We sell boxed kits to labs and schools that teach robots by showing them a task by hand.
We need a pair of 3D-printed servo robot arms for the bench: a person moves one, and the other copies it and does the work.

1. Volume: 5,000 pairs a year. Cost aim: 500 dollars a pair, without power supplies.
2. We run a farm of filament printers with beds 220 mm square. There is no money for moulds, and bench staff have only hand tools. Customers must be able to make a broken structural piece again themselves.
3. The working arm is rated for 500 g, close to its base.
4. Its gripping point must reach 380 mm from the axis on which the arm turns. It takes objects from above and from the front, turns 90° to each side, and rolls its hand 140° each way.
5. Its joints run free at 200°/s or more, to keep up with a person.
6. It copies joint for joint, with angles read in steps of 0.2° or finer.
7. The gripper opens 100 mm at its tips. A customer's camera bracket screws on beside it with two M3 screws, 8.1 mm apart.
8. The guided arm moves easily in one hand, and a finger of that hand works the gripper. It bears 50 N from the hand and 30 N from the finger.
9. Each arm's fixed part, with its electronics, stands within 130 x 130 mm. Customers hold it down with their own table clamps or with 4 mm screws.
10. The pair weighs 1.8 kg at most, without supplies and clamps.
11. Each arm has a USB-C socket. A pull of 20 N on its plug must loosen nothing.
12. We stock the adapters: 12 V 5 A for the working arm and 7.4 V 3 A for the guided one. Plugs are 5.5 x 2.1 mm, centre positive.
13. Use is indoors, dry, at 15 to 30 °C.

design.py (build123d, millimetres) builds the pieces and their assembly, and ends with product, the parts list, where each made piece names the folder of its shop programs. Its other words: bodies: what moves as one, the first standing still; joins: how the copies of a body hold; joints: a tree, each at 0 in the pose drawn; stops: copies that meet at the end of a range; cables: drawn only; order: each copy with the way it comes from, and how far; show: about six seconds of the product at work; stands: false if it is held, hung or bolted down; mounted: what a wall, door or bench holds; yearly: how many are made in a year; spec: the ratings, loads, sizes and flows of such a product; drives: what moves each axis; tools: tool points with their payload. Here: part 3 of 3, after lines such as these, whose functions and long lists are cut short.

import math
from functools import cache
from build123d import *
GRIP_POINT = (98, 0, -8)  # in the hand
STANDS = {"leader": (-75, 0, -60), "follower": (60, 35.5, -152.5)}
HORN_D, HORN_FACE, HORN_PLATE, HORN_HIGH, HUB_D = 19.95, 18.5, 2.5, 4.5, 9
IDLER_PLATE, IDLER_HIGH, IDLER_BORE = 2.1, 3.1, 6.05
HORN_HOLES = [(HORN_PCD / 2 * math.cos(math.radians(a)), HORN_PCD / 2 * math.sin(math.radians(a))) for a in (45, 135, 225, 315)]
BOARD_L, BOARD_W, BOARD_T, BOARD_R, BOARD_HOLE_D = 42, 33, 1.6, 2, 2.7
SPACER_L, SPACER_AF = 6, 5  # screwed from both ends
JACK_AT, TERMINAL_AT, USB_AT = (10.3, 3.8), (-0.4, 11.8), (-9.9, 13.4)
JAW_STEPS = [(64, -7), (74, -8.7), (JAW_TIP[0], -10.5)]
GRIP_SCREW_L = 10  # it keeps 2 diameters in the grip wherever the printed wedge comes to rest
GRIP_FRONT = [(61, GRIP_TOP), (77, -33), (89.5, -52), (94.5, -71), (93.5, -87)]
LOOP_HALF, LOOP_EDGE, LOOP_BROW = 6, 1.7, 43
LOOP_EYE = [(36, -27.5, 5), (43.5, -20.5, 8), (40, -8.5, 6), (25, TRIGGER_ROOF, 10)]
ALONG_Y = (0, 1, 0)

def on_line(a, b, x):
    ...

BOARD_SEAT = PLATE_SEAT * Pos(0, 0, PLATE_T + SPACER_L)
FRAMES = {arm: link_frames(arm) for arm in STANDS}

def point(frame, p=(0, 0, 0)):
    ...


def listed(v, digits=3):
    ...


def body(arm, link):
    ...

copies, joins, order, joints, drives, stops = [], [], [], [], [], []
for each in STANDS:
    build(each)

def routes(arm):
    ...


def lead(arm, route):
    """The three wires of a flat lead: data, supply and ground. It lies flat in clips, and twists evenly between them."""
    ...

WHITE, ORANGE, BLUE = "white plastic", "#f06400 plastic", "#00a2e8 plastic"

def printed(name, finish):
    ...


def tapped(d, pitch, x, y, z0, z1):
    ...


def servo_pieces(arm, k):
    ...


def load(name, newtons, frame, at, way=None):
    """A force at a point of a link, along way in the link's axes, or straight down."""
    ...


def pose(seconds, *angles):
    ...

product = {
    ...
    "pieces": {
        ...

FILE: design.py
        **{name: printed(name, finish) for name, finish in (("Board plate", ORANGE), ("Leader holder", WHITE), ("Grip", ORANGE), ("Trigger", BLUE), ("Fixed jaw", ORANGE), ("Moving jaw", ORANGE))},
        "Driver board": {"folder": "driver_board", "material": "FR4", "finish": "black plastic"},
        **{name: piece for arm in STANDS for k in range(6) for name, piece in servo_pieces(arm, k).items()},
        "Splined horn": {"bought": "servo disc horn, 25 teeth, 4 x M3 on 14", "material": "aluminium 6061-T6", "finish": "aluminium", "grams": 2,
                         "threads": [tapped(3, 0.5, x, y, HORN_FACE, HORN_FACE - HORN_PLATE) for x, y in HORN_HOLES]},
        "Idler horn": {"bought": "servo idler disc, bore 6, 4 x M3 on 14", "material": "aluminium 6061-T6", "finish": "aluminium", "grams": 1.5,
                       "threads": [tapped(3, 0.5, x, y, HORN_FACE, HORN_FACE - IDLER_PLATE) for x, y in HORN_HOLES]},
        "Horn screw": {"bought": "ISO7045 M3x6"},
        "Jaw screw": {"bought": "small-head pan screw M3 x 6, head 5 x 1.7, cross recess", "material": "bolt steel 23MnB4", "finish": "zinc steel", "grams": 0.5,
                      "threads": [{"male": True, "d": 3, "pitch": 0.5, "from": [0, 0, 0], "to": [0, 0, -6]}]},
        "Centre screw": {"bought": "low-head machine screw M3 x 6, head 4.5 x 1.3, cross recess", "material": "bolt steel 23MnB4", "finish": "zinc steel", "grams": 0.4,
                         "threads": [{"male": True, "d": 3, "pitch": 0.5, "from": [0, 0, 0], "to": [0, 0, -6]}]},
        "Tapping screw": {"bought": "TAPPING 2x6"},
        "Grip screw": {"bought": f"TAPPING 2x{GRIP_SCREW_L}"},
        "Board screw": {"bought": "ISO7045 M2.5x4", "finish": "blackened steel"},
        "Spacer": {"bought": "hex spacer M2.5 x 6, 5 across flats", "material": "brass C360", "finish": "brass", "grams": 0.8, "threads": [tapped(2.5, 0.45, 0, 0, 0, SPACER_L)]},
        "Bus plug": {"bought": "Molex 5264 plug, 3 poles at 2.5, crimped to its lead", "material": "PA6", "finish": "#eee8d5 plastic", "grams": 0.3},
        "Bus socket": {"bought": "Molex 5268 angled socket, 3 poles at 2.5", "material": "PA6", "finish": "#eee8d5 plastic", "grams": 0.4},
        "Power jack": {"bought": "DC jack PJ-102AH 5.5 x 2.1, 24 V 5 A", "material": "PBT-GF30", "finish": "black plastic", "grams": 1.5},
        "Power terminal": {"bought": "screw terminal, 2 poles at 3.5, 17 A", "material": "PA6", "finish": "#4f9a62 plastic", "grams": 1.1},
        "USB socket": {"bought": "USB Type-C receptacle, 16 contacts", "material": "stainless steel 304", "finish": "stainless steel", "grams": 0.7},
        "Voltage guard": {"bought": "electronic fuse chip 4 x 3, 18 V 5 A, overvoltage cut-off set to 9 V", "material": "FR4", "finish": "black plastic", "grams": 0.03},
    },
    "bodies": {owner: [name for name, of, _ in copies if of == owner] for owner in ("table", *(body(arm, link) for arm in STANDS for link in range(1, 7)))},
    "joins": joins,
    "joints": joints,
    "stops": stops,
    "drives": drives,  # in use the leader's servos have their torque off and only read the angles that a hand sets, so printed pieces end each travel
    # At 240 mm it asks up to 1.95 N m of each, twice their rating, which they give for a lift of seconds; there they hold about 0.1 kg for good.
    # At the full 410 mm it asks the shoulder's stall torque, and the bare arm nearly its rated torque.
    "tools": [{"on": "Fixed jaw-1", "at": listed(point(FRAMES["follower"][5], GRIP_POINT)), "payload_kg": 0.5}],
    # Supply rails: follower 12 V 5 A, leader 7.4 V 3 A, each from an outside adapter into the board's jack or terminal, and through its fuse to both bus sockets;
    # 3.3 V 30 mA for the board's USB chip and line buffers, from its own regulator.
    # The leader's supply also passes a voltage guard, which cuts it off above 9 V; on the follower's board a link takes its place.
    # Each servo holds its motor driver, magnetic encoder and current and heat sensors, and is fed and addressed over the bus (ground, supply, data).
    # Lead 1: board to servo 1 (pan). Leads 2 to 6: from each servo to the next (shoulder, elbow, wrist pitch, wrist roll, jaw or trigger).
    # Lead 1 feeds all six servos, on 22 AWG and plugs of 3 A a pole. At 0.92 A for each N m, the payload draws 1.8 A at 130 mm, up to 3.9 A at 240 mm
    # and 5.3 A at 410 mm; the jaw that holds it adds 0.6 A. A stalled servo draws 2.7 A, and then cuts its torque to a fifth.
    # The board's resettable fuse guards the plugs: it holds 3 A, passes the peaks of a move, and opens under a lasting load between 3 and 5 A.
    # The arms have no brakes or fans. Torque is turned off over the bus, or by the latching stop button in the cord of the follower's adapter.
    "cables": [wire for arm in STANDS for route in routes(arm) for wire in lead(arm, route)],
    "order": order,
    "show": [pose(0.8, 0, 150, -110, -70, 0, 0), pose(1, 0, 85, -95, -55, 0, 70), pose(0.6, 0, 73, -95, -58, 0, 70), pose(0.5, 0, 73, -95, -58, 0, 12),
             pose(1, 28, 105, -90, -35, 60, 12), pose(0.5, 28, 95, -92, -45, 60, 70), pose(0.9, 0, 160, -115, -75, 0, 0),
             {"move": {joint["name"]: 0 for joint in joints}, "seconds": 0.8}],
    "stands": False,
    "mounted": ["Leader base-1", "Follower base-1"],  # each by two loose table clamps on its wings
    # Mass: 630 g for the follower's links and servos; the leader's 650 g and 95 g an arm for horns, screws, board and leads are estimates.
    # Power: the follower's adapter gives 60 W for the peaks of a move; plugs and fuse bear 36 W for good.
    # Loads: the payload, the jaw's stall force, a hand on grip and trigger, and the pull on a USB plug.
    "spec": {"grams": 1470, "volts": 12, "watts": 60, "loads": [
        load("Fixed jaw-1", 4.9, FRAMES["follower"][5], GRIP_POINT),
        load("Fixed jaw-1", 39, FRAMES["follower"][5], GRIP_POINT, (0, 0, -1)),
        load("Moving jaw-1", 39, FRAMES["follower"][6], (JAW_STEPS[1][0], 0, JAW_STEPS[1][1]), (0, 0, 1)),
        load("Grip-1", 50, FRAMES["leader"][5], (GRIP_FRONT[2][0] - 15, 0, GRIP_FRONT[2][1]), (-1, 0, 0)),
        load("Trigger-1", 30, FRAMES["leader"][6], (LOOP_BROW - 10, 0, on_line(*LOOP_EYE[2:], LOOP_BROW - 10)[1]), (0, 0, 1)),
        load("USB socket-2", 20, FRAMES["follower"][0] * BOARD_SEAT, (*USB_AT, 2 * BOARD_T), ALONG_Y)]},
}
